I have just visited a rural network operator. Their pole transformers and side branches hang on 27 kV overhead lines, and crews now carry a separate tool to switch them under load. They want a polymer drop-out fuse cutout that a lineman can also open under load with an ordinary hook stick.

Volume is 20,000 a year. It is a middle-priced product: buyers compare prices, but one failure on a pole loses the customer.

**Ratings, to IEC 60282-2:** 27 kV, 50 Hz, 100 A continuous and switched, 8 kA breaking, 150 kV impulse, 50 kV for one minute. Creepage from either live end to earth is at least 540 mm. After a fault the holder must drop open by itself and hang as a visible break, with at least 220 mm of air between the fixed live parts.

**What it meets:**
- The level face of a NEMA crossarm bracket, with one M12 or half-inch bolt. The body leans out 15 to 25 degrees.
- Bare line wires of 4 to 8 mm diameter, or M8 lugs.
- Removable-head fuse links with a 1/4-28 thread and tails up to 5 mm thick. The steady pull on a link stays under 44 N.
- Hook sticks with a 12 mm prong. The holder must come off and go back on by stick. Opening takes less than 200 N, and 200 N hung on the closed holder must bend nothing.

**Limits:** 550 mm along the body, because of neighbouring gear, and 5 kg, because one person lifts it up the pole. It lives outdoors from -40 to +40 °C, in sun, rain, ice and medium pollution.

Our shop presses, casts, forges, machines, welds, winds and moulds both rubber and plastics. Regular suppliers cover springs, fasteners, extrusions, plating, galvanising, sintered parts and ceramics.

---

**Keeping 27 kV off the crossarm**

Only the mounting is earthed, so each live end needs its own 540 mm of creepage to it. Two post insulators on a steel back would do this. They need four metal fittings, though, and a back 340 mm long of 50 x 5 mm steel weighs 340 x 50 x 5 x 7.85e-6 = 0.67 kg. I take one pultruded glass-epoxy rod, 20 mm thick and 329 mm long, with a live fitting crimped on each end and an earthed one in the middle.

Silicone is moulded over the rod and the fittings' sockets; the tongues' outer parts and the mounting pad stay bare. I prefer it to cast epoxy because it sheds water in pollution and stays elastic at -40 °C. Each half has seven sheds, 100 mm across at 20 mm pitch on a 30 mm trunk. One pitch gives 35.6 + 2.5 + 35.8 + 16.5 = 90 mm of path, and a half gives about 620 mm after rounding. Sheds of 80 mm would lose about 19.5 mm each and leave some 480 mm, which fails.

The centre arm ends in a pad tilted 22 degrees. On a level bracket the fuse side leans out, and a freed holder falls away from the pole.

The end fittings carry tongues that reach forward, toward the contacts. Inside the rubber each tongue is slimmed to 18 x 8 mm, so that 6.5 mm of silicone fits round it. The worst steady case is the lower one, with 96 N of contact force and 200 N from a hook stick: (96 + 200) x 117 / (18 x 8² / 6) = 180 MPa. The hook load also pushes the pivot back with about 53 N, 35 mm below the tongue, which adds 10 MPa. Cast steel yields at some 1.3 times the sum. I accept this margin in exchange for the rubber, but it covers steady loads only. A falling holder's blow also passes through this root, and that stress must be worked out before release.

**A holder that wants to fall**

The fuse tube stands 160 mm in front of the rod. A coil spring under a steel hood presses a socket in the top contact onto a 25 degree cone on the cap. Its rate is 9.2 N/mm, and 10.5 mm of compression gives 96 N. This socket is the latch. The top contact is one strap of chromium copper, 28 x 1.5 mm, running from socket to line clamp without a joint.

The melting link must release the holder. A trigger at the top latch would sit more than 300 mm from the tail that goes slack, so I put a toggle at the bottom. The tube's lower ferrule hangs on a pin 34 mm above the hinge pivot and 5 mm in front of it. The line of force from cap to pivot passes only 2.9 mm in front of the pivot at that height, so the joint already tends to fold. A plunger spring adds 115 N at 15.5 mm below the pin, or 1.8 Nm. An ejector, held up by the taut link tail, hooks the ferrule and stops the fold. When the link melts, the ejector flips, draws the tail and lets go.

The fold must also lower the load-break blade out of its contacts, which takes 27.5 mm. The toggle folds through 85 degrees and lowers the holder by about 32 mm.

The trunnion's 11 mm pivots lie in open pockets of a cast brass hinge. Sectors on the trunnion run under tracks in the cheeks, so recoil cannot throw the holder out. It lifts out only when it hangs well open. The toe of the lower terminal bracket stops the fall. It is 28 x 4 mm in S355 and yields fully at 28 x 4² / 4 x 355 = 40 Nm. I estimate 35 Nm from the hardest fall, so it may take a small set once. S235 would yield at 26 Nm and bend further each time. Drop tests must confirm the 35 Nm.

**Breaking load with a hook stick**

A rigid blade on the holder would part at the speed of the lineman's arm. At a slow 1 m/s, a 100 mm gap takes 0.1 s, or five cycles of arcing. So the blade is pivoted on the upper ferrule and has its own torsion spring. On opening, two sprung contacts hold its head while the main contact opens about 60 mm. The head then slips off their edge and snaps back some 100 mm, however slowly the stick moves.

This happens in a 4 mm slot between two acetal shells, whose walls give off gas that cools the arc. The blade is 2 mm stainless. The arcing contacts are plain phosphor bronze without hard tips, which is cheaper but limits the number of load breaks. Worn ones could leave an arc burning above the lineman, so they must get tungsten-copper tips, at a higher price, and the 100 A switching test must show how many breaks these stand.

**Current path and link**

From the cap a 10 mm copper rod, 175 mm long, brings the link's head down to 148 mm above the tube's open mouth. The gas leaves downward, because the cap is solid. The tube is glass-epoxy wound on a fibre liner with a 12.5 mm bore. The link's tail passes through a 5.2 mm fork in the ejector and is clamped on an M8 stud. Two beryllium-copper fingers take the current from the trunnion to the hinge, and a copper strap takes it on to the lower clamp. The clamps have one groove for wires of 4 to 6 mm and one for 6 to 8 mm. An M8 lug can lie in place of the jaw.

**Making 20,000 a year**

The fittings, hinge, trunnion, ferrules and blade carrier have sockets, forks and tracks, so they are investment cast, and all but the carrier are then drilled. They need even walls and straight cores. Brackets, hood, contacts and strap are stamped, with bend radii of at least one thickness. The clamps are forged with draft and open grooves. The shells are injection moulded with thin ribs. Cap and rod are turned, and the springs are coiled. Bolts, nuts, most rivets, pins, the plunger, the wave washer and the links are bought.

**Order of assembly**

The three fittings are crimped on the rod and the housing is moulded over them. Hood, upright, chute plate, spring and top contact are riveted together and bolted to the upper tongue with the stop bracket. Hinge, strap and terminal bracket go on the lower tongue, then the clamps. The chute is riveted up and screwed to its plate. The holder is built separately: tube and ferrules, blade and carrier, trunnion, ejector, then cap, rod and link. It is hung in the hinge wide open and swung shut.

**Check against the brief**

- Creepage: met, about 620 mm.
- 150 kV impulse: not met, and the weakest point. From a tongue's bare metal to the bare arm is 152 mm along, and an arc must also go some 130 mm round the sheds, which makes about 200 mm of air. About 280 mm is usual, so a flashover must be expected. With the same way round the sheds, 280 mm takes 248 mm along, or 96 mm more in each half, and a body about 690 mm long. Both halves must grow, so I ask the buyer: may the body exceed 550 mm, or which impulse level would do at that length? The copper in the closed fuse tube stays about 190 mm from the bare arm, and 142 mm from the earthed sleeve under its 6.5 mm of rubber, however long the body is. So the impulse test must also show that the tube's wall and this rubber hold; if not, the tube must stand further out.
- 50 kV for one minute and 8 kA breaking: to be tested.
- 100 A switching: not met, because bare bronze contacts wear with each break; to be tested once they have their tips.
- 100 A continuous: temperature rise to be tested. The strap carries 2.4 A/mm², and 3.5 beside its square holes; the lower fingers also carry 3.5.
- Open gap: met, about 250 mm from the stop bracket to the lower tongue bolt.
- Dropping open: to be tested. I estimate that friction above about 0.76 in the toggle would lock it, so corrosion and ice matter.
- Lean: met, 22 degrees.
- Bracket bolt: met, with a 14 mm hole.
- Wires and lugs: met, with grooves for 4 to 8 mm and M8 bolts.
- Link thread and tail: met, with 1/4-28 in the rod and a 5.2 mm fork for 5 mm tails. Steady pull: estimated at 35 N, to be tested.
- Hook prong: met, with 28 mm clear in the ring and 19 mm in the lifting eye. Lifting out and hanging back by stick: the way is clear, the handling is to be tested.
- Opening pull: I estimate 110 to 140 N, to be tested.
- 200 N on the closed holder: to be tested. The tongue root holds this steady load by calculation, at about 190 of some 250 MPa. The centre fitting's pad would see 200 x 307 / (26 x 8² / 6) = 221 MPa across its bolt hole if bolt and bracket gave no help, and the cutout's own 40 N adds to that. This is too near the yield, so their help must be worked out or the pad thickened. The pull ring's lower quarter alone would see 200 x 16.7 / (π x 5³ / 32) = 272 MPa, and such cast brass yields at some 120. The rest of the ring shares the load; how much must be calculated, and the ring made thicker to suit.
- Length: met, about 496 mm. Mass: 4.1 kg as modelled, but 192 mm more of rod, rubber, tube and copper would add some 0.7 kg, so the longer body must be weighed against the 5 kg.
- Weather: to be tested, ice above all. Against the sun the acetal must be a UV-stabilised grade, which the model doesn't name yet.
- Price: not costed.

There is no place for a padlock. A crew secures the line by taking the holder away.

**Still open**

The model that follows has none of these yet, and all hold up its release:
- the longer insulator, which waits for the buyer's answer; its holder is longer too and falls harder, so the toe that stops it must be sized again
- the tips on the arcing contacts: the blade's 2 mm head pushes each contact 1 mm aside as it passes, and a hard tip can't bend, so the strip must lift it whole, and brazing must not soften that strip
- a thicker pull ring, a UV-stabilised grade of acetal, and the sums for the mounting pad under the hook load and for the tongue root under a falling holder's blow

design.py (build123d, millimetres) builds the pieces and their assembly, and ends with product, the parts list, where each made piece names the folder of its shop programs. Its other words: bodies: what moves as one, the first standing still; joins: how the copies of a body hold; joints: a tree, each at 0 in the pose drawn; after: joints that move first; holds_by: the pair that keeps a setting, or hand, or load; flexible: thin and springy; stops: copies that meet at the end of a range; followers: pushed along until they touch; springs: their two ends; cables: drawn only; order: each copy with the way it comes from, and how far; show: about six seconds of the product at work; stands: false if it is held, hung or bolted down; mounted: what a wall, door or bench holds; comes_out: pulls right out; bends: pressed aside as the other moves; in_place: wound, tied or threaded where it sits; limbs: a latch, tab or flap that bends as part of its piece; yearly: how many are made in a year; spec: the ratings, loads, sizes and flows of such a product; turn: leaves its place by turning; tools: tool points with their payload; harnesses: wires and cables with their ends, holds and runs, cut to length. Part 1 of 2:

FILE: design.py
"""Polymer load-break drop-out fuse cutout, 27 kV, 100 A, closed."""

from functools import cache
from math import acos, asin, cos, degrees, radians, sin, sqrt, tan

from build123d import *


# Outlines and paths are corners: (x, y), or (x, y, radius).

# Insulator
MID_Z, HALF_LENGTH = 225.5, 169.5  # from the middle to a tongue's outer face
LOW_Z, TOP_Z = MID_Z - HALF_LENGTH, MID_Z + HALF_LENGTH
CORE_D, SOCKET_D, SOCKET_L, SOCKET_DEPTH = 20, 27, 32, 27
SOCKET_BORE = CORE_D + 0.3  # before the crimp
CORE_L = 2 * (HALF_LENGTH - SOCKET_L + SOCKET_DEPTH)
BAR_W, TONGUE_T, TONGUE_L, BOLT_X = 28, 9, 85, 65.5
TONGUE_W, CHANNEL_W = 31.5, 32  # the tongues key the channels of hood and hinge
ROOT_W, ROOT_T, RUBBER = 18, 8, 6.5  # a tongue's root in its boot, and the rubber that 27 kV asks over it
ROOT_Z, ROOT_L, SHOULDER_X = TONGUE_T - ROOT_T, 31, 44
SLEEVE_D, SLEEVE_L = SOCKET_D, 40
ARM_D, ARM_L, PAD_L, PAD_W, PAD_T, LEAN = 17, 68, 42, 40, 8, 22
PAD_HOLE, PAD_HOLE_AT = 14, 26  # for the M12 or 1/2 inch bolt of a NEMA crossarm bracket
TRUNK_D, COLLAR_D, BRANCH_D, BRANCH_L, BOOT_L, BOOT_R = 30, SOCKET_D + 2 * RUBBER, 24, 39, ROOT_L - 1, 5
BOOT_W, BOOT_T, COVER = ROOT_W + 2 * RUBBER, ROOT_T + 2 * RUBBER, 6
SHED_D, SHED_PITCH, SHEDS, SHED_RIM, SHED_RISE, FIRST_SHEDS = 100, 20, 7, 2.5, 10, (-152, 26)
SHED_DISH = 6.5  # hollow undersides lengthen the creepage path

# Stock and holes
BRACKET_T, COPPER_T, HOOD_T = 4, 1.5, 2
BRACKET_R = 1.5 * BRACKET_T  # on the middle line
SQUARE_HOLE, BOLT_HOLE, SCREW_HOLE, RIVET_PLAY = 9, 9, 4.5, 0.2
WASHER_T, LOCK_T, CHUTE_WASHER_T = 1.6, 2, 0.9

# Upper assembly, from the top of the upper tongue on the insulator's axis
TUBE_X = 160
UPRIGHT_X, UPRIGHT_H, TOP_TERMINAL = 37, 69, 53
HOOD_X, HOOD_END, HOOD_W, HOOD_H = 47, 180, CHANNEL_W + 2 * HOOD_T, 22.5
PLATE_RIVETS = [(97, -5.5), (97, 5.5)]  # through chute plate, upright and hood
HOOD_TOP = COPPER_T + HOOD_T
DECK = HOOD_TOP + BRACKET_T
CONTACT_X, CONTACT_Z, KNEE_X = UPRIGHT_X - (BRACKET_T + COPPER_T) / 2, -25, 137  # CONTACT_Z: its upper face over the cap
LATCH_D, LATCH_H, DISH_D, DISH_H = 10, 4.5, 15, 2  # embossed socket and dish, which seat the spring
RAMP_FROM, RAMP_TO, RAMP_RISE = 14, 30, 7
KEEPER_D, KEEPER_HOLE, KEEPER_HEAD_D, KEEPER_HEAD_H, FOLLOW = 6, 7, 10, 2, 4  # shoulder rivet that guides the contact and ends its travel
KEEPER_L, TENON_D, CLINCH_H = HOOD_TOP - DISH_H + FOLLOW - CONTACT_Z - LATCH_H, 4, 0.8
MAIN_SPRING = dict(wire=2.5, outer=24.5, active_coils=3.5, free_length=37, fitted_length=COPPER_T - CONTACT_Z)
STOP_X, STOP_END, STOP_W = 126, -70, 24
CLAMP_L, CLAMP_W, BASE_T, FENCE_T, FENCE_H, FORGE_DRAFT = 23, 35, 7, 4.5, 11, 3
JAW_W, JAW_T, JAW_EDGE_T, JAW_HOLE = 26, 10, 3.5, 10  # the wide hole lets the arched jaw rock on one conductor
TAB_W, TAB_T, NOTCH_W = 8, 3, 9
GROOVE_Y, GROOVES = 8.5, [(3, 1.5), (4, 1.5)]  # radius and depth, for conductors of 4 to 6 and of 6 to 8

# Arc chute, from its rear edge at the height of the arcing contacts
CHUTE = Vector(106, -32, 455)
CHUTE_OUTLINE = [(0, 33, 2), (0, -38, 3), (85, -95, 30), (139, -112, 16), (154, -88, 20), (178.5, -82, 8), (207.5, -3, 22), (166, 3.5, 30), (84, 30, 20)]
SLOT, WALL, RIB_W, RIB_H, LAND_W, DRAFT = BRACKET_T, 2.5, 1.6, 2.5, 3, 1
FLARE_AT, FLARE_TURN, FLARE = (172.5, 0), -15, 25
RIB_NODE, RIB_PAD_D, RIB_ROWS = (90, -15.5), 4.2, [(13, 28, range(-2, 2)), (-48, 27.5, range(-2, 3))]  # angle, spacing, places
LUGS, LUG_R, LUG_T = [((60, 37), 0), ((152, 15.5), -18), ((31.5, -65), 146), ((70.5, -91), 146)], 5, 4
POCKET_L, POCKET_W, POCKET_H, FLANGE_L, FLANGE_H = 82, 29, 11.5, 15, 5
FLANGE_RIVETS, STRIP_RIVETS = [(8, 23), (8, -23)], [(9.5, 5.2), (9.5, -5.2)]
POST_W, POST_TOP, LIP_Y, FOOT_Y = 32, 31.5, -40, -13  # the post's foot turns away from the plate's lip
FOOT_Z = TOP_Z + DECK + BRACKET_T - CHUTE.Z
FOOT_SCREWS = [(CHUTE.X - POST_W / 2 + x, -22) for x in (-9, 9)]
STRIP_T, STRIP_W, STRIP_X, DETENT_X, DETENT_ANGLE, PIP_X, PIP_D = 0.8, 23, 3, 74, 30, 62, 4.4
CHUTE_SPRING = dict(wire=0.8, outer=8, active_coils=3, free_length=10.5, fitted_length=POCKET_H - WALL - SLOT / 2 - STRIP_T)

# Lower terminal, from the underside of the lower tongue
HINGE_T, TERMINAL_X, LOW_TERMINAL, TOE_X, STRAP_END, BOLT_EYE_D = 4, 45.5, -36.5, 62, 78, 22
SADDLE_R, SADDLE_DEPTH = 9, 2.5  # the toe's end fits the tube that swings against it

# Hinge and toggle, from the pivot
PIVOT, TOGGLE = Vector(131, 0, 26), Vector(5, 34)
OFFSET, DECK_Z = TUBE_X - PIVOT.X, LOW_Z - PIVOT.Z
HINGE_W, HINGE_BACK_W, THROAT_W, HINGE_BACK, HINGE_SHOULDER, HINGE_WINDOW = 70, 38, BAR_W + 0.6, -71, -52, -49
PIVOT_D, PIVOT_L, SEAT_D, SEAT_WAY = 11, HINGE_W + 2, 11.5, 135
# A sector at each end of the trunnion runs under a track in the cheek, and frees the pivots only when the holder hangs open
SECTOR_R, SECTOR_FROM, SECTOR_TO = 16.5, 75, 250
TRACK_R, TRACK_GAP, TRACK_BACK = SECTOR_R + 0.3, 54, -21
CAM, CAM_R, CAM_L = (-4, 3), 10, HINGE_W - 2 * HINGE_T - 0.8  # the contacts press on it for the first 40 degrees of swing
FINGER_W, FINGER_T, FINGER_Y, FINGER_BACK, FINGER_RIVETS, LEAF_T = 12, 1.2, 20.5, -47, (-41, -31), 0.8
STUD, STUD_TILT, STUD_BOSS_L, BLOCK_BACK, BLOCK_W = (-36, 0, 1.5), 20, 12, -15, 26
KNUCKLE_R, FORK_W, EARS_W, PIN_D, PIN_HOLE = 7.5, 16, 24, 4, 4.1
BUTT_X, CATCH_X, CATCH_Z, FOLD = 7, 10, 5, 85  # the fold sinks the blade out of its contacts
KICK_SPRING = dict(wire=1.6, outer=10, active_coils=8, free_length=28.5, fitted_length=19)  # folds the freed toggle
PLUNGER_D, PLUNGER_HEAD_D, PLUNGER_HEAD_H, KICK, KICK_PIP_H = 6, 10, 2, 9, 2  # the plunger pushes on a pip of the ferrule
KICK_Z, KICK_BORE, KICK_DEPTH = 18.5, 10.4, KICK_PIP_H + PLUNGER_HEAD_H + KICK_SPRING["fitted_length"]
KICK_MOUTH = 12  # a countersink leads the plunger's head back into the bore
KICK_BOSS_D, KICK_BOSS_L, CLIP_BORE, CLIP_D, CLIP_T = 15, KICK_DEPTH + 3, 4, 9, 0.7
CLIP_AT = KICK_BOSS_L + KICK - KICK_PIP_H - PLUNGER_HEAD_H
EJECTOR_T, EJECTOR_FLOOR, EJECTOR_TAIL, FLIP, SIDE_PLAY = 1.2, -5.8, 12, 60, 0.3
ANVIL_Z = EJECTOR_TAIL * sin(radians(FLIP)) + EJECTOR_FLOOR * cos(radians(FLIP))
FLIP_WIRE, FLIP_R, FLIP_PITCH, FLIP_BACK_LEG, FLIP_LEG, FLIP_DIP = 1.4, 4, 1.6, 10.5, 12.5, 5
FLIP_WOUND = 6 * 360 + 90 - FLIP_DIP
LEG_WALL = -FLIP_R - FLIP_WIRE / 2
EJECTOR_ROOM = [(-20, -20), (20, -20), (20, FLIP_BACK_LEG + 1), (LEG_WALL, FLIP_BACK_LEG + 1), (LEG_WALL, ANVIL_Z), (-20, ANVIL_Z)]

# Fuse holder
TUBE_D, TUBE_Z, TUBE_L = 22, 37, 301
LINER_D, BORE, RESIN_FILM, BOND, PIN_GROOVE = 16, 12.5, 0.04, 0.3, 3.5  # the glass is wound wet onto the liner
FERRULE_D, LOWER_FROM, LOWER_TO = 28, 16, 57
FERRULE_Z, BARREL_L, NECK_L, UPPER_PINS, CROSS_PIN_D, CROSS_PIN_L = 310, 34, 16, 21, 3, 20
THREAD_D, THREAD_PITCH, RELIEF_D, RELIEF_W, NECK_BORE = 22, 1.5, 19.6, 3, 13  # M22 x 1.5
RING, RING_R, RING_WIRE = (47.5, 1.5), 16.7, 5
CAP_D, CAP_SKIRT, CAP_BODY, CAP_Z = 25, 11, 5.5, FERRULE_Z + BARREL_L + NECK_L
CROWN_D, CROWN_FOOT_D, CROWN_SLOPE = 5, 22, tan(radians(25))  # the socket's rim seats on this cone and centres it
CAP_H = TOP_Z + CONTACT_Z - COPPER_T - CAP_Z + (LATCH_D / 2 + LATCH_H - CROWN_D / 2) * CROWN_SLOPE
ROD_D, ROD_L, SPIGOT_D, SPIGOT_L, SPIGOT_GRIP = 10, 175, 8, 7, 0.05
LINK_THREAD, LINK_PITCH, LINK_DRILL, LINK_TAP_L, LINK_DRILL_L = 6.35, 25.4 / 28, 5.5, 9, 12  # 1/4-28 UNF of a removable-head link
LINK_Z, LINK_L, LINK_COLLAR, ELEMENT_L, CRIMP_L = CAP_Z - ROD_L, 115, 12, 12, 20
FLICK, PULL_OUT = 16, 60  # of the melted link's tail, drawn by the ejector alone and with the fold

# Blade, from its pivot
BLADE = Vector(149, CHUTE.Y, 325)
BLADE_T, HUB_R, BLADE_TOP, BLADE_BOTTOM, SNAP = 2, 10.5, 15, 18, 55  # slopes of its edges, and its travel
HEAD_BACK, HEAD_FRONT, HEAD_TOP = 12, 26, 146  # the head stays behind the detents until the main gap is 60
WAVE_BORE, WAVE_D, WAVE_T, WAVE_H = 8.2, 14, 0.15, 0.6  # the wave washer, 1.08 high when free, presses the blade on the pivot rivet's silvered head
JOURNAL_D, JOURNAL_L, STEM_D, PIVOT_HEAD_D, PIVOT_HEAD_H, DIMPLE_D, DIMPLE_H, UPSET_D, UPSET_H = 7, BLADE_T + WAVE_H, 5, 9, 1.5, 4, 0.8, 7, 1.5
DRUM_R, DRUM_BORE, ARBOR_D, FLOOR_T = 14, 25, 15, 2  # the drum houses the spring
ARBOR_L = -BLADE.Y - BLADE_T / 2 - WAVE_H - FERRULE_D / 2
CARRIER_RIVETS, BOSS_D, BOSS_L = [(-10.5, 13.5), (TUBE_X + TUBE_D / 2 - BLADE.X, FERRULE_Z + UPPER_PINS - BLADE.Z)], 9, 26  # the second also pins the tube
CARRIER_HOLE, STEM_HOLE = CROSS_PIN_D + 0.1, STEM_D + 0.1
CRADLE, CRADLE_AT = (17, 7, 2), -10.5
HEEL_X, HEEL_T = 27, 5  # the ferrule's rear lug, behind the carrier
SNAP_WIRE, SNAP_R, SNAP_PITCH, SNAP_LEG, SNAP_RISE, HOOK_X, HOOK_R, HOOK_L = 2, 11, 2.35, 10, 20, 32, 4, 7
SNAP_START = 90 - BLADE_TOP
SNAP_WOUND = 4 * 360 + 270 + SNAP_RISE - SNAP_START
HOOK_Y = HUB_R - sqrt((HOOK_R - SNAP_WIRE / 2) ** 2 - (BLADE_T / 2) ** 2)

UP, DOWN = (Align.CENTER, Align.CENTER, Align.MIN), (Align.CENTER, Align.CENTER, Align.MAX)
CUT = Mode.SUBTRACT
PAD_PLACE = Pos(-ARM_L, 0, 0) * Rot(0, -LEAN, 0)
STUD_PLACE = Pos(STUD) * Rot(0, STUD_TILT, 0)
KICK_PLACE = Pos(BUTT_X, 0, KICK_Z) * Rot(0, 90, 0)


def polar(r, angle):
    return Vector(r, 0).rotate(Axis.Z, angle)


def rounded_line(corners, close=False):
    radii = [c[2] if len(c) > 2 else 0 for c in map(tuple, corners)]
    with BuildLine(mode=Mode.PRIVATE) as line:
        FilletPolyline([tuple(c)[:2] for c in corners], radius=radii if close else radii[1:-1], close=close)
    return line.wire()


def outline(corners):
    face = Face(rounded_line(corners, close=True))
    return face if face.normal_at().Z > 0 else -face


def prism(corners, width):
    """An outline in XZ, drawn out evenly to both sides."""
    return Solid.extrude(Plane.XZ.offset(width / 2) * outline(corners), (0, width, 0))


def turned(corners):
    return Solid.revolve(Plane.XZ * outline(corners), 360, Axis.Z)


def cross_bar(at, d, length):
    """A cylinder along Y through (x, z)."""
    x, z = tuple(at)[:2]
    return Solid.make_cylinder(d / 2, length, Plane((x, -length / 2, z), z_dir=(0, 1, 0)))


def drilled(d, depth):
    """A hole from z = 0 downward, with the drill's point."""
    return turned([(0, 0), (d / 2, 0), (d / 2, -depth), (0, -depth - 0.3 * d)])


def bent_strip(corners, t, width, corner_r):
    """A strip whose middle line lies in XZ, with rounded corners at its ends."""
    path = Plane.XZ * rounded_line(corners)
    with BuildPart(mode=Mode.PRIVATE) as strip:
        with BuildSketch(Plane(path @ 0, x_dir=(0, 1, 0), z_dir=path % 0)):
            Rectangle(width, t)
        sweep(path=path)
        fillet(strip.edges().filter_by(GeomType.LINE).filter_by(lambda e: abs(e.length - t) < 1e-4), corner_r)
    return strip.part


def square_hole(plane):
    """For the neck of an M8 carriage bolt, DIN 603."""
    with BuildPart(mode=Mode.PRIVATE) as hole:
        with BuildSketch(plane):
            RectangleRounded(SQUARE_HOLE, SQUARE_HOLE, 0.75)
        extrude(amount=BRACKET_T, both=True)
    return hole.part


def embossed(sheet, plane, d, h, t, hole=0):
    """The sheet with a round boss raised from the face that lies in plane."""
    sheet = sheet + Solid.make_cone(d / 2 + h, d / 2, h, plane) - Solid.make_cone(d / 2 + h, d / 2, h, plane.offset(-t))
    return sheet - Solid.make_cylinder(hole / 2, h, plane) if hole else sheet


# Insulator


def make_core_rod():
    with BuildPart() as rod:
        Cylinder(CORE_D / 2, CORE_L)
    return rod.part


@cache
def end_casting():
    half = [(0, ROOT_W / 2), (ROOT_L, ROOT_W / 2, 3), (SHOULDER_X, TONGUE_W / 2, 10), (TONGUE_L, TONGUE_W / 2, 2)]
    with BuildPart() as casting:
        with BuildSketch():
            add(outline(half + [(x, -y, *r) for x, y, *r in half[::-1]]))
        extrude(amount=SOCKET_L)
        add(prism([(0, ROOT_Z), (ROOT_L, ROOT_Z, 4), (ROOT_L + 2.5, 0), (TONGUE_L, 0), (TONGUE_L, TONGUE_T), (SOCKET_D / 2 + 1, TONGUE_T, 5), (0, 2 * TONGUE_T)], TONGUE_W), mode=Mode.INTERSECT)
        add(Rot(0, 0, 180) * turned([(0, ROOT_Z), (SOCKET_D / 2, ROOT_Z), (SOCKET_D / 2, SOCKET_L, 2), (0, SOCKET_L)]))
        with Locations((0, 0, SOCKET_L)):
            Hole(SOCKET_BORE / 2, SOCKET_DEPTH)
    return casting.part


def make_end_fitting():
    with BuildPart() as fitting:
        add(end_casting())
        with Locations((BOLT_X, 0)):
            Hole(BOLT_HOLE / 2)
    return fitting.part


@cache
def centre_casting():
    with BuildPart() as casting:
        Cylinder(SLEEVE_D / 2, SLEEVE_L)
        add(Rot(0, -90, 0) * turned([(0, 0), (ARM_D / 2, 0), (ARM_D / 2, ARM_L - 1, 6), (2, ARM_L + 6), (0, ARM_L + 6)]))
        with BuildSketch(Plane(PAD_PLACE)):
            add(outline([(5, -4), (5, 4), (-3, PAD_W / 2, 6), (-PAD_L, PAD_W / 2, 8), (-PAD_L, -PAD_W / 2, 8), (-3, -PAD_W / 2, 6)]))
        extrude(amount=PAD_T / 2, both=True)
        Hole(SOCKET_BORE / 2)
    return casting.part


def make_centre_fitting():
    with BuildPart() as fitting:
        add(centre_casting())
        with Locations(PAD_PLACE * Pos(-PAD_HOLE_AT, 0)):
            Hole(PAD_HOLE / 2)
    return fitting.part


END_PLACES = [Pos(0, 0, -HALF_LENGTH), Pos(0, 0, HALF_LENGTH) * Rot(180, 0, 0)]


def make_housing():
    end, collar, trunk = HALF_LENGTH + COVER, COLLAR_D / 2, TRUNK_D / 2
    levels = [z + SHED_PITCH * i for z in FIRST_SHEDS for i in range(SHEDS)]
    half = [collar, collar] + [trunk] * (SHEDS - 2)  # the trunk is thicker over the fittings
    radii = half + [collar] + half[::-1]
    profile = [(0, -end), (collar, -end, 2)]
    for z, below, above in zip(levels, radii, radii[1:]):
        profile += [(below, z + SHED_DISH, 1.5), (SHED_D / 2, z, 1), (SHED_D / 2, z + SHED_RIM, 1.2), (above, z + SHED_RISE, 4)]
    with BuildPart() as boot:
        with Locations((BOOT_L / 2, 0, ROOT_Z + ROOT_T / 2)):
            Box(BOOT_L, BOOT_W, BOOT_T)
        fillet(boot.edges().filter_by(Axis.X), BOOT_R)
        fillet(boot.edges().group_by(Axis.X)[-1], 1)
    with BuildPart() as housing:
        add(turned(profile + [(collar, end, 2), (0, end)]))
        add(Rot(0, -90, 0) * turned([(0, 0), (BRANCH_D / 2, 0), (BRANCH_D / 2, BRANCH_L, 2), (0, BRANCH_L)]))
        with Locations(END_PLACES):
            add(boot.part)
            add(end_casting(), mode=CUT)
            with Locations((0, 0, SOCKET_L)):
                Cylinder(SOCKET_BORE / 2, SOCKET_DEPTH, align=DOWN, mode=CUT)
        add(centre_casting(), mode=CUT)
        Cylinder(SOCKET_BORE / 2, SLEEVE_L, mode=CUT)
        Cylinder(CORE_D / 2, CORE_L, mode=CUT)
    return housing.part


# Upper assembly


def make_hood():
    side, top, low, r = (HOOD_W - HOOD_T) / 2, HOOD_TOP - HOOD_T / 2, HOOD_TOP - HOOD_H, 1.5 * HOOD_T
    with BuildPart() as hood:
        with Locations(Pos((HOOD_X + HOOD_END) / 2, 0) * Rot(0, 0, 90)):
            add(bent_strip([(-side, low), (-side, top, r), (side, top, r), (side, low)], HOOD_T, HOOD_END - HOOD_X, 1))
        add(prism([(HOOD_X, DECK), (HOOD_X, low + 10, 2), (HOOD_X + 11, low, 2), (HOOD_END - 6, low, 2), (HOOD_END, low + 6, 2), (HOOD_END, DECK)], 2 * HOOD_W), mode=Mode.INTERSECT)
        add(square_hole(Plane((BOLT_X, 0, top))), mode=CUT)
        with Locations(PLATE_RIVETS):
            Hole((4 + RIVET_PLAY) / 2)
    return embossed(hood.part, Plane((TUBE_X, 0, COPPER_T), z_dir=(0, 0, -1)), DISH_D, DISH_H, HOOD_T, KEEPER_HOLE)


def make_top_contact():
    high, low = COPPER_T / 2, CONTACT_Z - COPPER_T / 2
    path = [(CONTACT_X, UPRIGHT_H - 2), (CONTACT_X, high, 12.75), (TONGUE_L + 5, high, 3.75), (KNEE_X, low, 3.75), (TUBE_X + RAMP_FROM, low, 3.75), (TUBE_X + RAMP_TO, low + RAMP_RISE)]
    with BuildPart() as contact:
        add(bent_strip(path, COPPER_T, BAR_W, 3))
        add([square_hole(Plane((BOLT_X, 0, 0))), square_hole(Plane.YZ.shift_origin((0, 0, TOP_TERMINAL)).offset(CONTACT_X))], mode=CUT)
    return embossed(contact.part, Plane((TUBE_X, 0, CONTACT_Z)), LATCH_D, LATCH_H, COPPER_T, TENON_D + RIVET_PLAY)


KEEPER_BODY = [(TENON_D / 2, 0), (KEEPER_D / 2, 0), (KEEPER_D / 2, KEEPER_L), (KEEPER_HEAD_D / 2, KEEPER_L), (KEEPER_HEAD_D / 2, KEEPER_L + KEEPER_HEAD_H - 0.5),
               (KEEPER_HEAD_D / 2 - 0.5, KEEPER_L + KEEPER_HEAD_H), (0, KEEPER_L + KEEPER_HEAD_H)]


def make_keeper_rivet():  # its tenon is spun over inside the socket, clear of the cap
    with BuildPart() as rivet:
        add(turned([(0, -COPPER_T), (TENON_D / 2, -COPPER_T), *KEEPER_BODY]))
        with Locations((0, 0, -COPPER_T)):
            Cylinder(KEEPER_D / 2, CLINCH_H, align=DOWN)
    return rivet.part


def make_upright():
    level = HOOD_TOP + BRACKET_T / 2
    with BuildPart() as upright:
        add(bent_strip([(UPRIGHT_X, UPRIGHT_H), (UPRIGHT_X, level, 10), (CHUTE.X, level)], BRACKET_T, BAR_W, 3))
        add([square_hole(Plane((BOLT_X, 0, level))), square_hole(Plane.YZ.shift_origin((0, 0, TOP_TERMINAL)).offset(UPRIGHT_X))], mode=CUT)
        with Locations(PLATE_RIVETS):
            Hole((4 + RIVET_PLAY) / 2)
    return upright.part


def make_stop_bracket():
    level = -TONGUE_T - BRACKET_T / 2
    with BuildPart() as bracket:
        add(bent_strip([(BOLT_X - 13, level), (TONGUE_L + 3, level, BRACKET_R), (STOP_X, level - 15, 10), (STOP_X, STOP_END)], BRACKET_T, STOP_W, 3))
        add(square_hole(Plane((BOLT_X, 0, level))), mode=CUT)
    return bracket.part


def conductor_grooves(z, way):
    """In the face at z, which looks up (way 1) or down (-1)."""
    return [Rot(0, 0, 90) * cross_bar((y, z + way * (r - depth)), 2 * r, 2 * CLAMP_L) for y, (r, depth) in zip((-GROOVE_Y, GROOVE_Y), GROOVES)]


def make_clamp_base(hole=True):
    side, horn = (CLAMP_W - FENCE_T) / 2, (CLAMP_L - NOTCH_W) / 2
    with BuildPart() as base:
        with BuildSketch():
            RectangleRounded(CLAMP_L, CLAMP_W, 1.5)
        extrude(amount=BASE_T, taper=FORGE_DRAFT)
        with BuildSketch():  # a fence on the far side, and two horns beside the jaw's tab
            with Locations((0, side)):
                RectangleRounded(CLAMP_L, FENCE_T, 1.5)
            with Locations((0, -side)), GridLocations(CLAMP_L - horn, 0, 2, 1):
                RectangleRounded(horn, FENCE_T, 1.5)
        extrude(amount=FENCE_H, taper=FORGE_DRAFT)
        fillet(base.edges().group_by(Axis.Z)[-1], 0.8)
        with BuildSketch():  # a lip along the bracket's far edge keeps the base from turning
            with Locations((0, CLAMP_W / 2 - 1.6)):
                RectangleRounded(CLAMP_L - 4, 3.2, 1.2)
        extrude(amount=-BRACKET_T, taper=FORGE_DRAFT)
        add(conductor_grooves(BASE_T, 1), mode=CUT)
        if hole:
            Hole(BOLT_HOLE / 2)
    return base.part


def make_clamp_jaw(hole=True):
    with BuildPart() as jaw:
        with BuildSketch():
            Rectangle(CLAMP_L, JAW_W)
        extrude(amount=JAW_T, taper=2 * FORGE_DRAFT)
        with BuildSketch(Plane.YZ):
            with BuildLine():
                arch = ThreePointArc((-JAW_W / 2, JAW_EDGE_T), (0, JAW_T + 1), (JAW_W / 2, JAW_EDGE_T))
                Polyline(arch @ 1, (JAW_W, 0), (-JAW_W, 0), arch @ 0)
            make_face()
        extrude(amount=CLAMP_L, both=True, mode=Mode.INTERSECT)
        fillet(jaw.edges() - jaw.edges().group_by(Axis.Z)[0], 1.5)
        with BuildSketch():
            with Locations((0, 0.5 - CLAMP_W / 4)):
                RectangleRounded(TAB_W, CLAMP_W / 2, 1.5)
        extrude(amount=TAB_T, taper=FORGE_DRAFT)
        add(conductor_grooves(0, -1), mode=CUT)
        if hole:
            Hole(JAW_HOLE / 2)
    return jaw.part


# Arc chute


def make_chute_plate():
    back, far = CHUTE.X - POST_W, BAR_W / 2
    with BuildPart() as plate:
        with BuildSketch():  # its far corner is cut back from the tongue bolt's head
            add(outline([(back, LIP_Y, 2), (CHUTE.X, LIP_Y, 2), (CHUTE.X, far, 3), (back + 10, far, 3), (back, -far, 10)]))
            with Locations(FOOT_SCREWS):
                Circle(SCREW_HOLE / 2, mode=CUT)
            with Locations(PLATE_RIVETS):
                Circle((4 + RIVET_PLAY) / 2, mode=CUT)
        extrude(amount=BRACKET_T)
    return plate.part


def make_chute_bracket(holes=True):
    level, tongue = FOOT_Z + BRACKET_T / 2, FLANGE_L + 2
    with BuildPart() as bracket:
        with Locations(Pos(-POST_W / 2, 0) * Rot(0, 0, 90)):
            add(bent_strip([(0, 0), (level, 0, BRACKET_R), (level, CHUTE.Y - FOOT_Y)], BRACKET_T, POST_W, 3))
        with BuildSketch():
            add(outline([(-POST_W, -POST_TOP - 4), (0, -POST_TOP - 4), (0, -POST_TOP, 2), (tongue, -POST_TOP, 3), (tongue, POST_TOP, 3), (-POST_W, POST_TOP, 17)]))
            with Locations(FLANGE_RIVETS):
                Circle((5 + RIVET_PLAY) / 2, mode=CUT)
            with Locations(STRIP_RIVETS):
                Circle((4 + RIVET_PLAY) / 2, mode=CUT)
        extrude(amount=BRACKET_T / 2, both=True)
        if holes:
            add([Pos(0, level) * cross_bar((x - CHUTE.X, CHUTE.Y - y), SCREW_HOLE, 2 * BRACKET_T) for x, y in FOOT_SCREWS], mode=CUT)
    return bracket.part


def flared_layer(low, high, fade=0, reach=45):
    """All that lies between two heights over the chute's middle plane and its flared mouth; its top sinks by fade toward the lip."""
    rise = reach * tan(radians(FLARE))
    return Pos(FLARE_AT) * Rot(0, 0, FLARE_TURN) * prism([(-220, low), (0, low), (reach, low + rise), (reach, high + rise - fade), (0, high), (-220, high)], 400)


@cache
def make_front_shell():
    inner, outer, tall = SLOT / 2, SLOT / 2 + WALL, 28
    edge = outline(CHUTE_OUTLINE)
    within = lambda by: Face(edge.outer_wire().offset_2d(-by))
    body = extrude(Pos(0, 0, inner) * edge, tall, taper=DRAFT)
    (rise, rise_step, rising), (fall, fall_step, falling) = RIB_ROWS
    skew = sin(radians(rise - fall))
    with BuildPart() as ribs:
        for angle, spacing, places in RIB_ROWS:
            with BuildSketch(Plane(Pos(*RIB_NODE, inner) * Rot(0, 0, angle))):
                with Locations([(0, spacing * i) for i in places]):
                    Rectangle(300, RIB_W)
            extrude(amount=tall, taper=DRAFT)
        with BuildSketch(Plane((*RIB_NODE, inner))):  # a round pad where two ribs cross
            with Locations([polar(fall_step * j / skew, rise) - polar(rise_step * i / skew, fall) for i in rising for j in falling]):
                Circle(RIB_PAD_D / 2)
        extrude(amount=tall, taper=DRAFT)
        add(flared_layer(inner, outer + RIB_H, fade=3.8), mode=Mode.INTERSECT)
    with BuildPart() as lands:  # they shut the slot along the top and the rear
        with BuildSketch(Plane.XY.offset(inner)):
            add(edge - within(LAND_W))
            add(outline([(-5, -33), (-5, -110), (80, -110), (80, -20), (165, -20), (165, 40), (19, 40), (19, -33)]), mode=Mode.INTERSECT)
        extrude(amount=-inner)
    with BuildPart() as shell:
        add([flared_layer(inner, outer), ribs.part])
        add(flared_layer(inner, outer + RIB_H) - Solid.extrude(within(RIB_W + 0.2), (0, 0, tall)))  # rim
        with Locations((0, 0, inner)):
            Box(2 * FLANGE_L, 120, FLANGE_H - inner, align=UP)
        add(body, mode=Mode.INTERSECT)
        add(lands.part)
        for length, height in ((POCKET_L, POCKET_H), (FLANGE_L, POCKET_H + 0.5)):  # cover of the arcing contact
            with BuildSketch(Plane((length / 2 + 0.2, 0, inner))):
                Rectangle(length, POCKET_W)
            extrude(amount=height - inner, taper=2 * DRAFT)
        with BuildSketch(Plane((POCKET_L / 2 + 0.2, 0, inner))):
            RectangleRounded(POCKET_L - 4.4, POCKET_W - 4.4, 1)
        extrude(amount=POCKET_H - WALL - inner, taper=2 * DRAFT, mode=CUT)
        with Locations((PIP_X, 0, POCKET_H - WALL)):  # spring seat
            add(turned([(4.2, 0), (4.3, -2), (5.5, -2), (5.6, 0)]))
        with BuildSketch():
            with Locations([Location(*lug) for lug in LUGS]):
                add(outline([(-14, -7.5), (14, -7.5), (6.5, -2, 6), (0, 9.5, LUG_R), (-6.5, -2, 6)]))
        extrude(amount=LUG_T, taper=DRAFT)
        with Locations([at for at, _ in LUGS]):
            Hole((4 + RIVET_PLAY) / 2)
        with Locations(FLANGE_RIVETS):
            Hole((5 + RIVET_PLAY) / 2)
    return shell.part


def make_back_shell():
    return mirror(make_front_shell(), Plane.XY)


def make_arcing_contact():
    r, slope = 3.5 * STRIP_T, radians(DETENT_ANGLE)
    level, crest = (SLOT + STRIP_T) / 2, STRIP_T / 2 - r * (1 / cos(slope) - 1)
    with BuildPart() as contact:
        add(bent_strip([(STRIP_X, level), (DETENT_X - (level - crest) / tan(slope), level, r), (DETENT_X, crest, r), (DETENT_X + 5, crest + 5 * tan(slope))], STRIP_T, STRIP_W, 2))
        with Locations(STRIP_RIVETS):
            Hole((4 + RIVET_PLAY) / 2)
    return embossed(contact.part, Plane((PIP_X, 0, SLOT / 2 + STRIP_T)), PIP_D, STRIP_T, STRIP_T)


# Lower assembly


def hinge_room():
    """The hollow between the cheeks, under the base and the flanges."""
    inside, throat = HINGE_W / 2 - HINGE_T, THROAT_W / 2
    half = [(HINGE_BACK - 5, throat), (HINGE_BACK + 2, throat, 3), (HINGE_SHOULDER + 1, inside, 3), (20, inside)]
    with BuildPart(mode=Mode.PRIVATE) as room:
        with BuildSketch(Plane.XY.offset(DECK_Z)):
            add(outline(half + [(c[0], -c[1], *c[2:]) for c in half[::-1]]))
        extrude(amount=100, both=True)
        add(prism([(-100, DECK_Z - HINGE_T), (HINGE_WINDOW, DECK_Z - HINGE_T), (HINGE_WINDOW, DECK_Z), (0, DECK_Z), (0, 200), (-100, 200)], HINGE_W), mode=CUT)
        with BuildSketch(Plane.XZ.offset(TRACK_GAP / 2), Plane.XZ.offset(-inside)):  # the tracks
            add(outline([(TRACK_BACK, 0, 1.5), (0, 0), (0, DECK_Z), (TRACK_BACK, DECK_Z)]))
            Circle(TRACK_R, mode=CUT)
        extrude(amount=inside - TRACK_GAP / 2, mode=CUT)
    return room.part


def make_hinge(holes=True):
    top, side = DECK_Z + HINGE_T, HINGE_W / 2
    left, right = polar(SEAT_D / 2, SEAT_WAY + 90), polar(SEAT_D / 2, SEAT_WAY - 90)
    beak = right + polar(5, SEAT_WAY)  # it hooks over the pivot
    with BuildPart() as hinge:
        add(prism([(HINGE_BACK, top - 3), (HINGE_BACK, 21), (HINGE_SHOULDER, 20), (-4, -20, 4), (5.5, -20, 4), (12, -15, 4), (12, 32, 1.5), (7.8, 32, 1.5), (6.5, 15, 2),
                   (2.5, 12.5, 2), (beak.X, beak.Y, 1.5), right, left, left + polar(9.5, SEAT_WAY), (-15.5, top, 3), (HINGE_SHOULDER, top)], HINGE_W))
        add(cross_bar((0, 0), SEAT_D, HINGE_W), mode=CUT)
        with BuildSketch():
            add(outline([(HINGE_BACK, -HINGE_BACK_W / 2), (HINGE_SHOULDER, -side), (20, -side), (20, side), (HINGE_SHOULDER, side), (HINGE_BACK, HINGE_BACK_W / 2)]))
        extrude(amount=50, both=True, mode=Mode.INTERSECT)
        with BuildSketch(Plane.XZ):  # a rib on each cheek
            SlotArc(Edge.make_line((-42, 22.5), (-2, -12)), 3)
        extrude(amount=side + 1.5, both=True)
        fillet(hinge.edges().group_by(Axis.Y)[0] + hinge.edges().group_by(Axis.Y)[-1], 1)
        add(hinge_room(), mode=CUT)
        with Locations((0, 0, DECK_Z)):  # the tongue lies in this channel
            Box(200, CHANNEL_W, 10, align=UP, mode=CUT)
        with Locations((BOLT_X - PIVOT.X, 0, DECK_Z)):  # eye round the bolt
            Cylinder(BOLT_EYE_D / 2, HINGE_T, align=DOWN)
        if holes:
            with Locations((BOLT_X - PIVOT.X, 0)):
                Hole(BOLT_HOLE / 2)
            with Locations([(x, y) for x in FINGER_RIVETS for y in (-FINGER_Y, FINGER_Y)]):
                Hole((3 + RIVET_PLAY) / 2)
    return hinge.part


def terminal_strip(x, level, t, r, rest):
    """Runs from the hinge bolt back and down to the lower line clamp."""
    with BuildPart() as strip:
        add(bent_strip([(STRAP_END, level), (x, level, r), *rest], t, BAR_W, 3))
        add([square_hole(Plane((BOLT_X, 0, level))), square_hole(Plane.YZ.shift_origin((0, 0, LOW_TERMINAL)).offset(x))], mode=CUT)
    return strip.part


def make_lower_strap():
    apart = (BRACKET_T + COPPER_T) / 2
    return terminal_strip(TERMINAL_X - apart, -HINGE_T - COPPER_T / 2, COPPER_T, BRACKET_R + apart, [(TERMINAL_X - apart, LOW_TERMINAL - 12)])


def make_terminal_bracket():
    toe = BRACKET_T / 2 - LOW_Z
    with BuildPart() as bracket:
        add(terminal_strip(TERMINAL_X, -HINGE_T - COPPER_T - BRACKET_T / 2, BRACKET_T, BRACKET_R, [(TERMINAL_X, toe, BRACKET_R), (TOE_X, toe)]))
        with Locations((TOE_X - SADDLE_DEPTH + SADDLE_R, 0, toe)):
            Cylinder(SADDLE_R, BRACKET_T, mode=CUT)
    return bracket.part


def finger(inset, t, tip):
    """An angle under the hinge's flange that hangs behind a cam; inset is the metal that lies outside it."""
    depth = inset + t / 2
    x, level = CAM[0] - CAM_R - depth, DECK_Z - depth
    with BuildPart() as strip:
        add(bent_strip([(FINGER_BACK, level), (x, level, 7.2 - depth), (x, tip)], t, FINGER_W, 2))
        with Locations([(x, 0) for x in FINGER_RIVETS]):
            Hole((3 + RIVET_PLAY) / 2)
    return strip.part


def make_lower_contact():
    return finger(0, FINGER_T, CAM[1] - 6)


def make_backup_leaf():
    return finger(FINGER_T, LEAF_T, CAM[1] - 3)


# Fuse holder

TUBE_GROOVES = (PIVOT.Z + TOGGLE.Y - TUBE_Z, FERRULE_Z + UPPER_PINS - TUBE_Z)
EYE, EYE_D, EYE_HOLE = Pos(-24, 0, 35) * Rot(0, -18, 0), 27, 19


def make_fuse_tube():
    with BuildPart() as tube:
        Cylinder(TUBE_D / 2, TUBE_L, align=UP)
        chamfer(tube.edges().filter_by(GeomType.CIRCLE), 0.5)
        with Locations([(0, 0, z) for z in TUBE_GROOVES]):  # for the ferrules' pins
            Cylinder(TUBE_D, PIN_GROOVE, mode=CUT)
            Cylinder((TUBE_D - CROSS_PIN_D) / 2, PIN_GROOVE)
        Hole(LINER_D / 2)
    return tube.part


def make_liner():
    with BuildPart() as liner:
        Cylinder((LINER_D - RESIN_FILM) / 2, TUBE_L, align=UP)
        Hole(BORE / 2)
    return liner.part


def make_trunnion(holes=True):
    shelf = KNUCKLE_R + 0.5
    heel = [TOGGLE + Vector(p).rotate(Axis.Z, FOLD) for p in ((0, 0), (0, 1 - shelf), (1, -shelf), (5.5, -shelf), (7, 0))]  # ends the fold
    with BuildPart() as trunnion:
        add(prism([(-41, 8), (-29, 3), (-20, ANVIL_Z), (BUTT_X, ANVIL_Z), (BUTT_X, 34), (-2, 37), (-12, 40.7, 6), (-37, 32.6, 5)], 12))
        add(prism([(-36, 13, 2), (BLOCK_BACK, 13), (-2, 22), (-2, 33, 2), (-12, 37, 3), (-34, 29.9, 2)], 12), mode=CUT)
        with Locations(EYE):
            Cylinder(EYE_D / 2, 4)
        with Locations(EYE.position):
            Cylinder(EYE_HOLE / 2, 12, mode=CUT)
        with Locations(STUD_PLACE):
            Cylinder(8, STUD_BOSS_L, align=UP)
        add(prism([(BLOCK_BACK, CAM[1]), (BUTT_X - 1, CAM[1]), (BUTT_X, 12), (BUTT_X, 24.5, 2), (BLOCK_BACK, 20.5, 3)], BLOCK_W))
        add([cross_bar(TOGGLE, 2 * KNUCKLE_R, FORK_W - 2 * SIDE_PLAY), prism(heel, FORK_W - 2 * SIDE_PLAY)])
        add([cross_bar(CAM, 2 * CAM_R, CAM_L), cross_bar((0, 0), PIVOT_D, PIVOT_L)])
        with BuildSketch(Plane.XZ.offset(TRACK_GAP / 2), Plane.XZ.offset(-CAM_L / 2)) as sectors:
            with BuildLine():
                rim = CenterArc((0, 0), SECTOR_R, SECTOR_FROM, SECTOR_TO - SECTOR_FROM)
                Polyline(rim @ 1, (0, 0), rim @ 0)
            make_face()
            fillet(sectors.vertices().sort_by_distance((0, 0))[1:], 2)
        extrude(amount=(CAM_L - TRACK_GAP) / 2)
        with Locations(KICK_PLACE):
            Cylinder(KICK_BOSS_D / 2, KICK_BOSS_L, align=DOWN)
        add(prism(EJECTOR_ROOM, FORK_W + 2 * SIDE_PLAY), mode=CUT)
        if holes:
            add([cross_bar(at, PIN_HOLE, PIVOT_L) for at in ((0, 0), TOGGLE)], mode=CUT)
            with Locations(STUD_PLACE):
                Cylinder(8 / 2, STUD_BOSS_L + 4, align=UP, mode=CUT)
            with Locations(KICK_PLACE):
                add([drilled(KICK_BORE, KICK_DEPTH), drilled(PLUNGER_D + RIVET_PLAY, KICK_BOSS_L)], mode=CUT)
                Cone(0, KICK_MOUTH / 2, KICK_MOUTH / 2, align=DOWN, mode=CUT)
    return trunnion.part


def make_ejector():
    under, level, side, r = EJECTOR_FLOOR - EJECTOR_T, EJECTOR_FLOOR - EJECTOR_T / 2, (FORK_W - EJECTOR_T) / 2, 1.5 * EJECTOR_T
    back, front, tooth, notch, curl = -6, 19, CATCH_Z + 3.5, CATCH_Z - 1, 60
    knee = Vector(OFFSET - 4.5, level)
    tip = knee + polar(8.5, curl)
    with BuildPart() as ejector:
        with Locations(Pos((back + front) / 2, 0) * Rot(0, 0, 90)):
            add(bent_strip([(-side, 10), (-side, level, r), (side, level, r), (side, 10)], EJECTOR_T, front - back, 1))
        add(prism([(back, under), (front, under), (front, -1, 1), (15, -1, 2), (CATCH_X + 3, tooth, 1), (CATCH_X, tooth, 0.6), (CATCH_X, notch, 0.6),
                   (5.5, notch, 1), (3, 5.5, 3), (back, 5.5, 5)], 2 * FORK_W), mode=Mode.INTERSECT)  # its teeth hook the ferrule's catch
        add(bent_strip([tip, (knee.X, level, 5.6), (-EJECTOR_TAIL, level)], EJECTOR_T, FORK_W - 4 * EJECTOR_T, 1))
        with BuildSketch(Plane(Pos(tip.X, 0, tip.Y) * Rot(0, -curl, 0))):  # the link's tail, up to 5 across, runs through this fork
            SlotOverall(9.6, 5.2)
        extrude(amount=EJECTOR_T, both=True, mode=CUT)
        add(cross_bar((0, 0), PIN_D + RIVET_PLAY, FORK_W), mode=CUT)
    return ejector.part


def make_lower_ferrule(holes=True):
    shelf, top = TOGGLE.Y - KNUCKLE_R - 0.5, TOGGLE.Y + KNUCKLE_R
    pins = [(OFFSET + x, TOGGLE.Y) for x in (-TUBE_D / 2, TUBE_D / 2)]
    with BuildPart() as ferrule:
        add(prism([(TOGGLE.X, top), (TOGGLE.X, shelf + 0.5), (12, shelf + 0.5, 2), (12, LOWER_FROM, 2), (OFFSET, LOWER_FROM), (OFFSET, top)], EARS_W))
        add(cross_bar(TOGGLE, 2 * KNUCKLE_R, EARS_W))
        Box(100, FORK_W, 100, mode=CUT)
        add(prism([(BUTT_X, shelf, 1), (BUTT_X, CATCH_Z, 1), (CATCH_X, CATCH_Z), (CATCH_X, 8.5, 2), (14, LOWER_FROM), (OFFSET, LOWER_FROM), (OFFSET, shelf)], FORK_W))  # stop and catch
        with Locations(KICK_PLACE):  # pip for the plunger
            Cone(1, 2.5, KICK_PIP_H, align=DOWN)
        with Locations((OFFSET, 0, LOWER_FROM)):
            Cylinder(FERRULE_D / 2, LOWER_TO - LOWER_FROM, align=UP)
        add(cross_bar(pins[1], 7.5, CROSS_PIN_L))
        with Locations((OFFSET, 0)):
            Hole((TUBE_D + BOND) / 2)
        if holes:
            add([cross_bar(TOGGLE, PIN_HOLE, EARS_W), *[cross_bar(at, CROSS_PIN_D, EARS_W) for at in pins]], mode=CUT)
    return ferrule.part


CARRIER = Plane.XZ.shift_origin((BLADE.X - TUBE_X, 0, BLADE.Z - FERRULE_Z)).offset(FERRULE_D / 2)  # the carrier's seat on the upper ferrule


def upper_casting():
    """The upper ferrule without its neck and holes."""
    with BuildPart(mode=Mode.PRIVATE) as casting:
        add(turned([(0, 0), (FERRULE_D / 2, 0, 1), (FERRULE_D / 2, BARREL_L, 2), (0, BARREL_L)]))
        add(prism([(10, 3), (RING[0] - RING_R, 3), Vector(RING) + polar(RING_R, 150), Vector(RING) + polar(RING_R, 125), (10, BARREL_L)], 3.5))
        with Locations(Plane.XZ * Pos(RING)):
            Torus(RING_R, RING_WIRE / 2)
        add(prism([(-10, 7), (-22, 7, 5), (-HEEL_X, 14, 4), (-HEEL_X, 17.5, 3), (-24, 22.5, 4), (-24, 30), (-10, 30)], HEEL_T))
        with BuildSketch(CARRIER):
            with Locations(CARRIER_RIVETS):
                Circle(BOSS_D / 2)
        extrude(amount=-BOSS_L)
        Cylinder((TUBE_D + BOND) / 2, TUBE_Z + TUBE_L - FERRULE_Z, align=UP, mode=CUT)
    return casting.part


def make_upper_ferrule():
    top, relief = BARREL_L + NECK_L, BARREL_L + RELIEF_W
    with BuildPart() as ferrule:
        add(upper_casting())
        add(turned([(0, BARREL_L), (RELIEF_D / 2, BARREL_L), (RELIEF_D / 2, relief), (THREAD_D / 2, relief), (THREAD_D / 2, top - 1), (THREAD_D / 2 - 1, top), (0, top)]))
        Hole(NECK_BORE / 2)
        with Locations(CARRIER), Locations(CARRIER_RIVETS):
            Hole(CARRIER_HOLE / 2)
    return ferrule.part


def make_blade_carrier():
    ledge = SNAP_R + SNAP_WIRE / 2
    rest = [Vector(x, -HUB_R).rotate(Axis.Z, BLADE_BOTTOM) for x in (0, 17)]
    with BuildSketch(mode=Mode.PRIVATE) as wall:  # the drum, and the wedge that the blade rests on
        Circle(DRUM_R)
        add(outline([rest[0], polar(DRUM_R, -98), (9, -16, 20), (18, -16, 3), (21.5, -13.5, 2), (rest[1].X, rest[1].Y, 1)]))
        add(outline([(0, ledge), (6.5, ledge), (6.5, ledge + 1.4, 0.6), (0, DRUM_R)]))  # ledge for the spring's fixed leg
        Circle(DRUM_BORE / 2, mode=CUT)
        add(outline([*rest, (30, 0), (30, DRUM_R), (6.5, DRUM_R), (6.5, ledge), (0, ledge)]), mode=CUT)  # window for the spring's legs
    with BuildPart() as carrier:
        with BuildSketch():
            add(outline([(-15, 18, 4.5), (-15, 6, 10), (-18.5, -2, 9), (-11, -13, 9), (17, -13), (17, -6), (26.5, 1.5, 4), (26.5, 10.5, 4), (7, 14, 10), (-2, 14.5, 4), (-6, 18, 4)]))
        extrude(amount=FLOOR_T)
        extrude(wall.sketch, amount=ARBOR_L + JOURNAL_L)
        with BuildSketch(Plane.XY.offset(ARBOR_L)):  # the step in the rim ends the blade's travel
            Rectangle(2 * DRUM_R, 2 * HUB_R, rotation=BLADE_TOP + SNAP, align=(Align.MIN, Align.CENTER))
        extrude(amount=JOURNAL_L, mode=CUT)
        with Locations((TUBE_X - BLADE.X, CRADLE_AT)):  # a cradle keys the carrier on the ferrule's barrel
            Box(*CRADLE, align=DOWN)
            add(cross_bar((0, -FERRULE_D / 2), FERRULE_D + 0.1, CRADLE[1]), mode=CUT)
        Cylinder(ARBOR_D / 2, ARBOR_L, align=UP)
        Hole(STEM_HOLE / 2)
        with Locations(CARRIER_RIVETS):
            Hole(CARRIER_HOLE / 2)
    return carrier.part


CAP_CROWN = [(CROWN_D / 2, CAP_H), (CROWN_FOOT_D / 2, CAP_H - (CROWN_FOOT_D - CROWN_D) / 2 * CROWN_SLOPE), (CAP_D / 2, CAP_BODY)]


def make_cap():
    with BuildPart() as cap:
        add(turned([(0, CAP_H), *CAP_CROWN, (CAP_D / 2, 0.5 - CAP_SKIRT), (CAP_D / 2 - 0.5, -CAP_SKIRT), (0, -CAP_SKIRT)]))
        Cylinder(THREAD_D / 2, CAP_SKIRT, align=DOWN, mode=CUT)
        Cylinder(SPIGOT_D / 2, SPIGOT_L + 0.5, align=UP, mode=CUT)
    return cap.part


def make_shortening_rod():  # with a knurled spigot
    r, tip = ROD_D / 2, (SPIGOT_D + SPIGOT_GRIP) / 2
    with BuildPart() as rod:
        add(turned([(0, -ROD_L), (r - 0.5, -ROD_L), (r, 0.5 - ROD_L), (r, 0), (tip, 0), (tip, SPIGOT_L - 1), (tip - 0.4, SPIGOT_L), (0, SPIGOT_L)]))
        with Locations(Pos(0, 0, -ROD_L) * Rot(180, 0, 0)):
            add(drilled(LINK_DRILL, LINK_DRILL_L), mode=CUT)
            Cylinder(LINK_THREAD / 2, LINK_TAP_L, align=DOWN, mode=CUT)
    return rod.part


def make_blade():
    with BuildPart() as blade:
        with BuildSketch():
            with BuildLine():
                hub = CenterArc((0, 0), HUB_R, 90 + BLADE_TOP, 180 + BLADE_BOTTOM - BLADE_TOP)
                lower, upper = PolarLine(hub @ 1, 45, BLADE_BOTTOM), PolarLine(hub @ 0, 41, BLADE_TOP)
                outer = TangentArc(lower @ 1, (HEAD_FRONT, 115), tangent=lower % 1)
                inner = TangentArc(upper @ 1, (22, 103), tangent=upper % 1)
                FilletPolyline(outer @ 1, (HEAD_FRONT, HEAD_TOP), (HEAD_BACK, HEAD_TOP), (HEAD_BACK, 102), inner @ 1, radius=2)  # the head that the detents hold
            make_face()
            Circle((JOURNAL_D + RIVET_PLAY) / 2, mode=CUT)
        extrude(amount=BLADE_T / 2, both=True)
    return blade.part

PIVOT_BODY = [(STEM_D / 2, 0), (JOURNAL_D / 2, 0), (JOURNAL_D / 2, JOURNAL_L), (PIVOT_HEAD_D / 2, JOURNAL_L),
              *[(r, JOURNAL_L + PIVOT_HEAD_H - down) for r, down in ((PIVOT_HEAD_D / 2, 0.5), (PIVOT_HEAD_D / 2 - 0.5, 0), (DIMPLE_D / 2, 0), (DIMPLE_D / 2 - DIMPLE_H, DIMPLE_H), (0, DIMPLE_H))]]


def make_pivot_rivet():  # its shoulder is the blade's journal, and its stem is spun over behind the carrier
    with BuildPart() as rivet:
        add(turned([(0, -ARBOR_L), (STEM_D / 2, -ARBOR_L), *PIVOT_BODY]))
        with Locations((0, 0, -ARBOR_L)):
            Cylinder(UPSET_D / 2, UPSET_H, align=DOWN)
    return rivet.part


# Springs


def make_coil_spring(wire, outer, fitted_length, **_):
    with BuildPart() as spring:
        Cylinder(outer / 2, fitted_length, align=UP)
        Hole(outer / 2 - wire)
    return spring.part


def round_wire(path, d):
    with BuildPart() as wire:
        with BuildSketch(Plane(path @ 0, z_dir=path % 0)):
            Circle(d / 2)
        sweep(path=path)
    return wire.part


def coil(r, pitch, start, wound):
    """Right-hand coils that begin at the angle start and end at z = 0."""
    count = round(wound / 90)
    rise = pitch * wound / 360 / count
    return Wire([Pos(0, 0, rise * (i - count)) * Rot(0, 0, start + wound * i / count) * Edge.make_helix(pitch, rise, r) for i in range(count)])


def ejector_spring_path():
    coils = coil(FLIP_R, FLIP_PITCH, 180, FLIP_WOUND)
    return Wire([Edge.make_line(coils @ 0 + (0, FLIP_BACK_LEG), coils @ 0), *coils.edges(), Edge.make_line(coils @ 1, coils @ 1 + polar(FLIP_LEG, -FLIP_DIP))])


def blade_spring_path():
    coils = coil(SNAP_R, SNAP_PITCH, SNAP_START, SNAP_WOUND)
    start, end = coils @ 0, coils @ 1
    hook, knee = Vector(HOOK_X, HOOK_Y), end.Y + (HOOK_X - end.X) * tan(radians(SNAP_RISE))
    with BuildLine() as path:
        Line(start + polar(SNAP_LEG, SNAP_START - 90), start)
        add(coils)
        FilletPolyline(end, (HOOK_X, knee), hook, radius=HOOK_R)
        over = TangentArc(hook, hook + (0, 0, 2 * HOOK_R), tangent=(0, 1))
        Line(over @ 1, over @ 1 - (0, HOOK_L))
    return path.wire()


def make_ejector_spring():
    return round_wire(ejector_spring_path(), FLIP_WIRE)


def make_blade_spring():
    return round_wire(blade_spring_path(), SNAP_WIRE)


# Bought parts


def make_carriage_bolt(length):  # DIN 603 M8
    with BuildPart() as bolt:
        add(dome(20, 4.5))
        Box(8, 8, 5, align=DOWN)
        add(shank(8, length))
    return bolt.part


def dome(d, h):
    r = (d**2 / 4 + h**2) / (2 * h)
    return Pos(0, 0, h - r) * Solid.make_sphere(r, angle1=degrees(asin(1 - h / r)))


def shank(d, length):
    return turned([(0, 0), (d / 2, 0), (d / 2, 0.6 - length), (d / 2 - 0.6, -length), (0, -length)])


def make_button_screw(length):  # ISO 7380 M4
    with BuildPart() as screw:
        add([turned([(0, 0), (3.8, 0), (3.8, 0.4), (3, 1.8, 3), (1.6, 2.2), (0, 2.2)]), shank(4, length)])
        with BuildSketch(Plane.XY.offset(0.6)):
            RegularPolygon(1.25, 6, major_radius=False)
        extrude(amount=2, mode=CUT)
    return screw.part


def make_nut(d, flats, h):  # ISO 4032
    with BuildPart() as nut:
        with BuildSketch():
            RegularPolygon(flats / 2, 6, major_radius=False)
        extrude(amount=h)
        add(turned([(d / 2, 0), (0.49 * flats, 0), (0.49 * flats + h / 2, h / 2), (0.49 * flats, h), (d / 2, h)]), mode=Mode.INTERSECT)
    return nut.part


def make_washer(bore, outside, t, slit=0):
    with BuildPart() as washer:
        Cylinder(outside / 2, t, align=UP)
        Hole(bore / 2)
        if slit:
            with Locations(Location((outside / 2, 0, t / 2), (30, 0, 0))):
                Box(outside / 2, slit, 4 * t, mode=CUT)
    return washer.part


def make_wave_washer():
    wave = (WAVE_H - WAVE_T) / 2
    rims = [Edge.make_spline([polar(d / 2, a) + (0, 0, wave + wave * cos(radians(3 * a))) for a in range(0, 360, 10)], periodic=True) for d in (WAVE_BORE, WAVE_D)]
    with BuildPart() as washer:
        extrude(Face.make_surface_from_curves(*rims), amount=WAVE_T, dir=(0, 0, 1))
    return washer.part


def make_plunger():  # a grooved clevis pin
    with BuildPart() as plunger:
        add(shank(PLUNGER_D, CLIP_AT + 3))
        Cylinder(PLUNGER_HEAD_D / 2, PLUNGER_HEAD_H, align=UP)
        with Locations((0, 0, -CLIP_AT)):
            Cylinder(PLUNGER_D, CLIP_T + 0.05, align=DOWN, mode=CUT)
            Cylinder(CLIP_BORE / 2, CLIP_T + 0.05, align=DOWN)
    return plunger.part


def make_clip():  # DIN 6799
    with BuildPart() as clip:
        Cylinder(CLIP_D / 2, CLIP_T, align=UP)
        Hole(CLIP_BORE / 2)
        with Locations((0, CLIP_D / 2)):
            Box(0.84 * CLIP_BORE, CLIP_D, CLIP_T, align=UP, mode=CUT)
    return clip.part


@cache
def make_rivet(d, grip, hollow):
    with BuildPart() as rivet:
        Cylinder(d / 2, grip, align=DOWN)
        with Locations(Pos(), Pos(0, 0, -grip) * Rot(180, 0, 0)):
            add(dome(1.75 * d, 0.6 * d))
        if hollow:
            with Locations((0, 0, 0.6 * d)):
                add(drilled(0.6 * d, 0.3 * d), mode=CUT)
    return rivet.part


def make_link_head():  # threaded head and quenching tube
    with BuildPart() as head:
        Cylinder(LINK_THREAD / 2, 7, align=UP)
        add(turned([(0, 0), (4, 0), (4, -LINK_L), (2.6, -LINK_L), (2.6, -LINK_COLLAR), (0, -LINK_COLLAR)]))
    return head.part
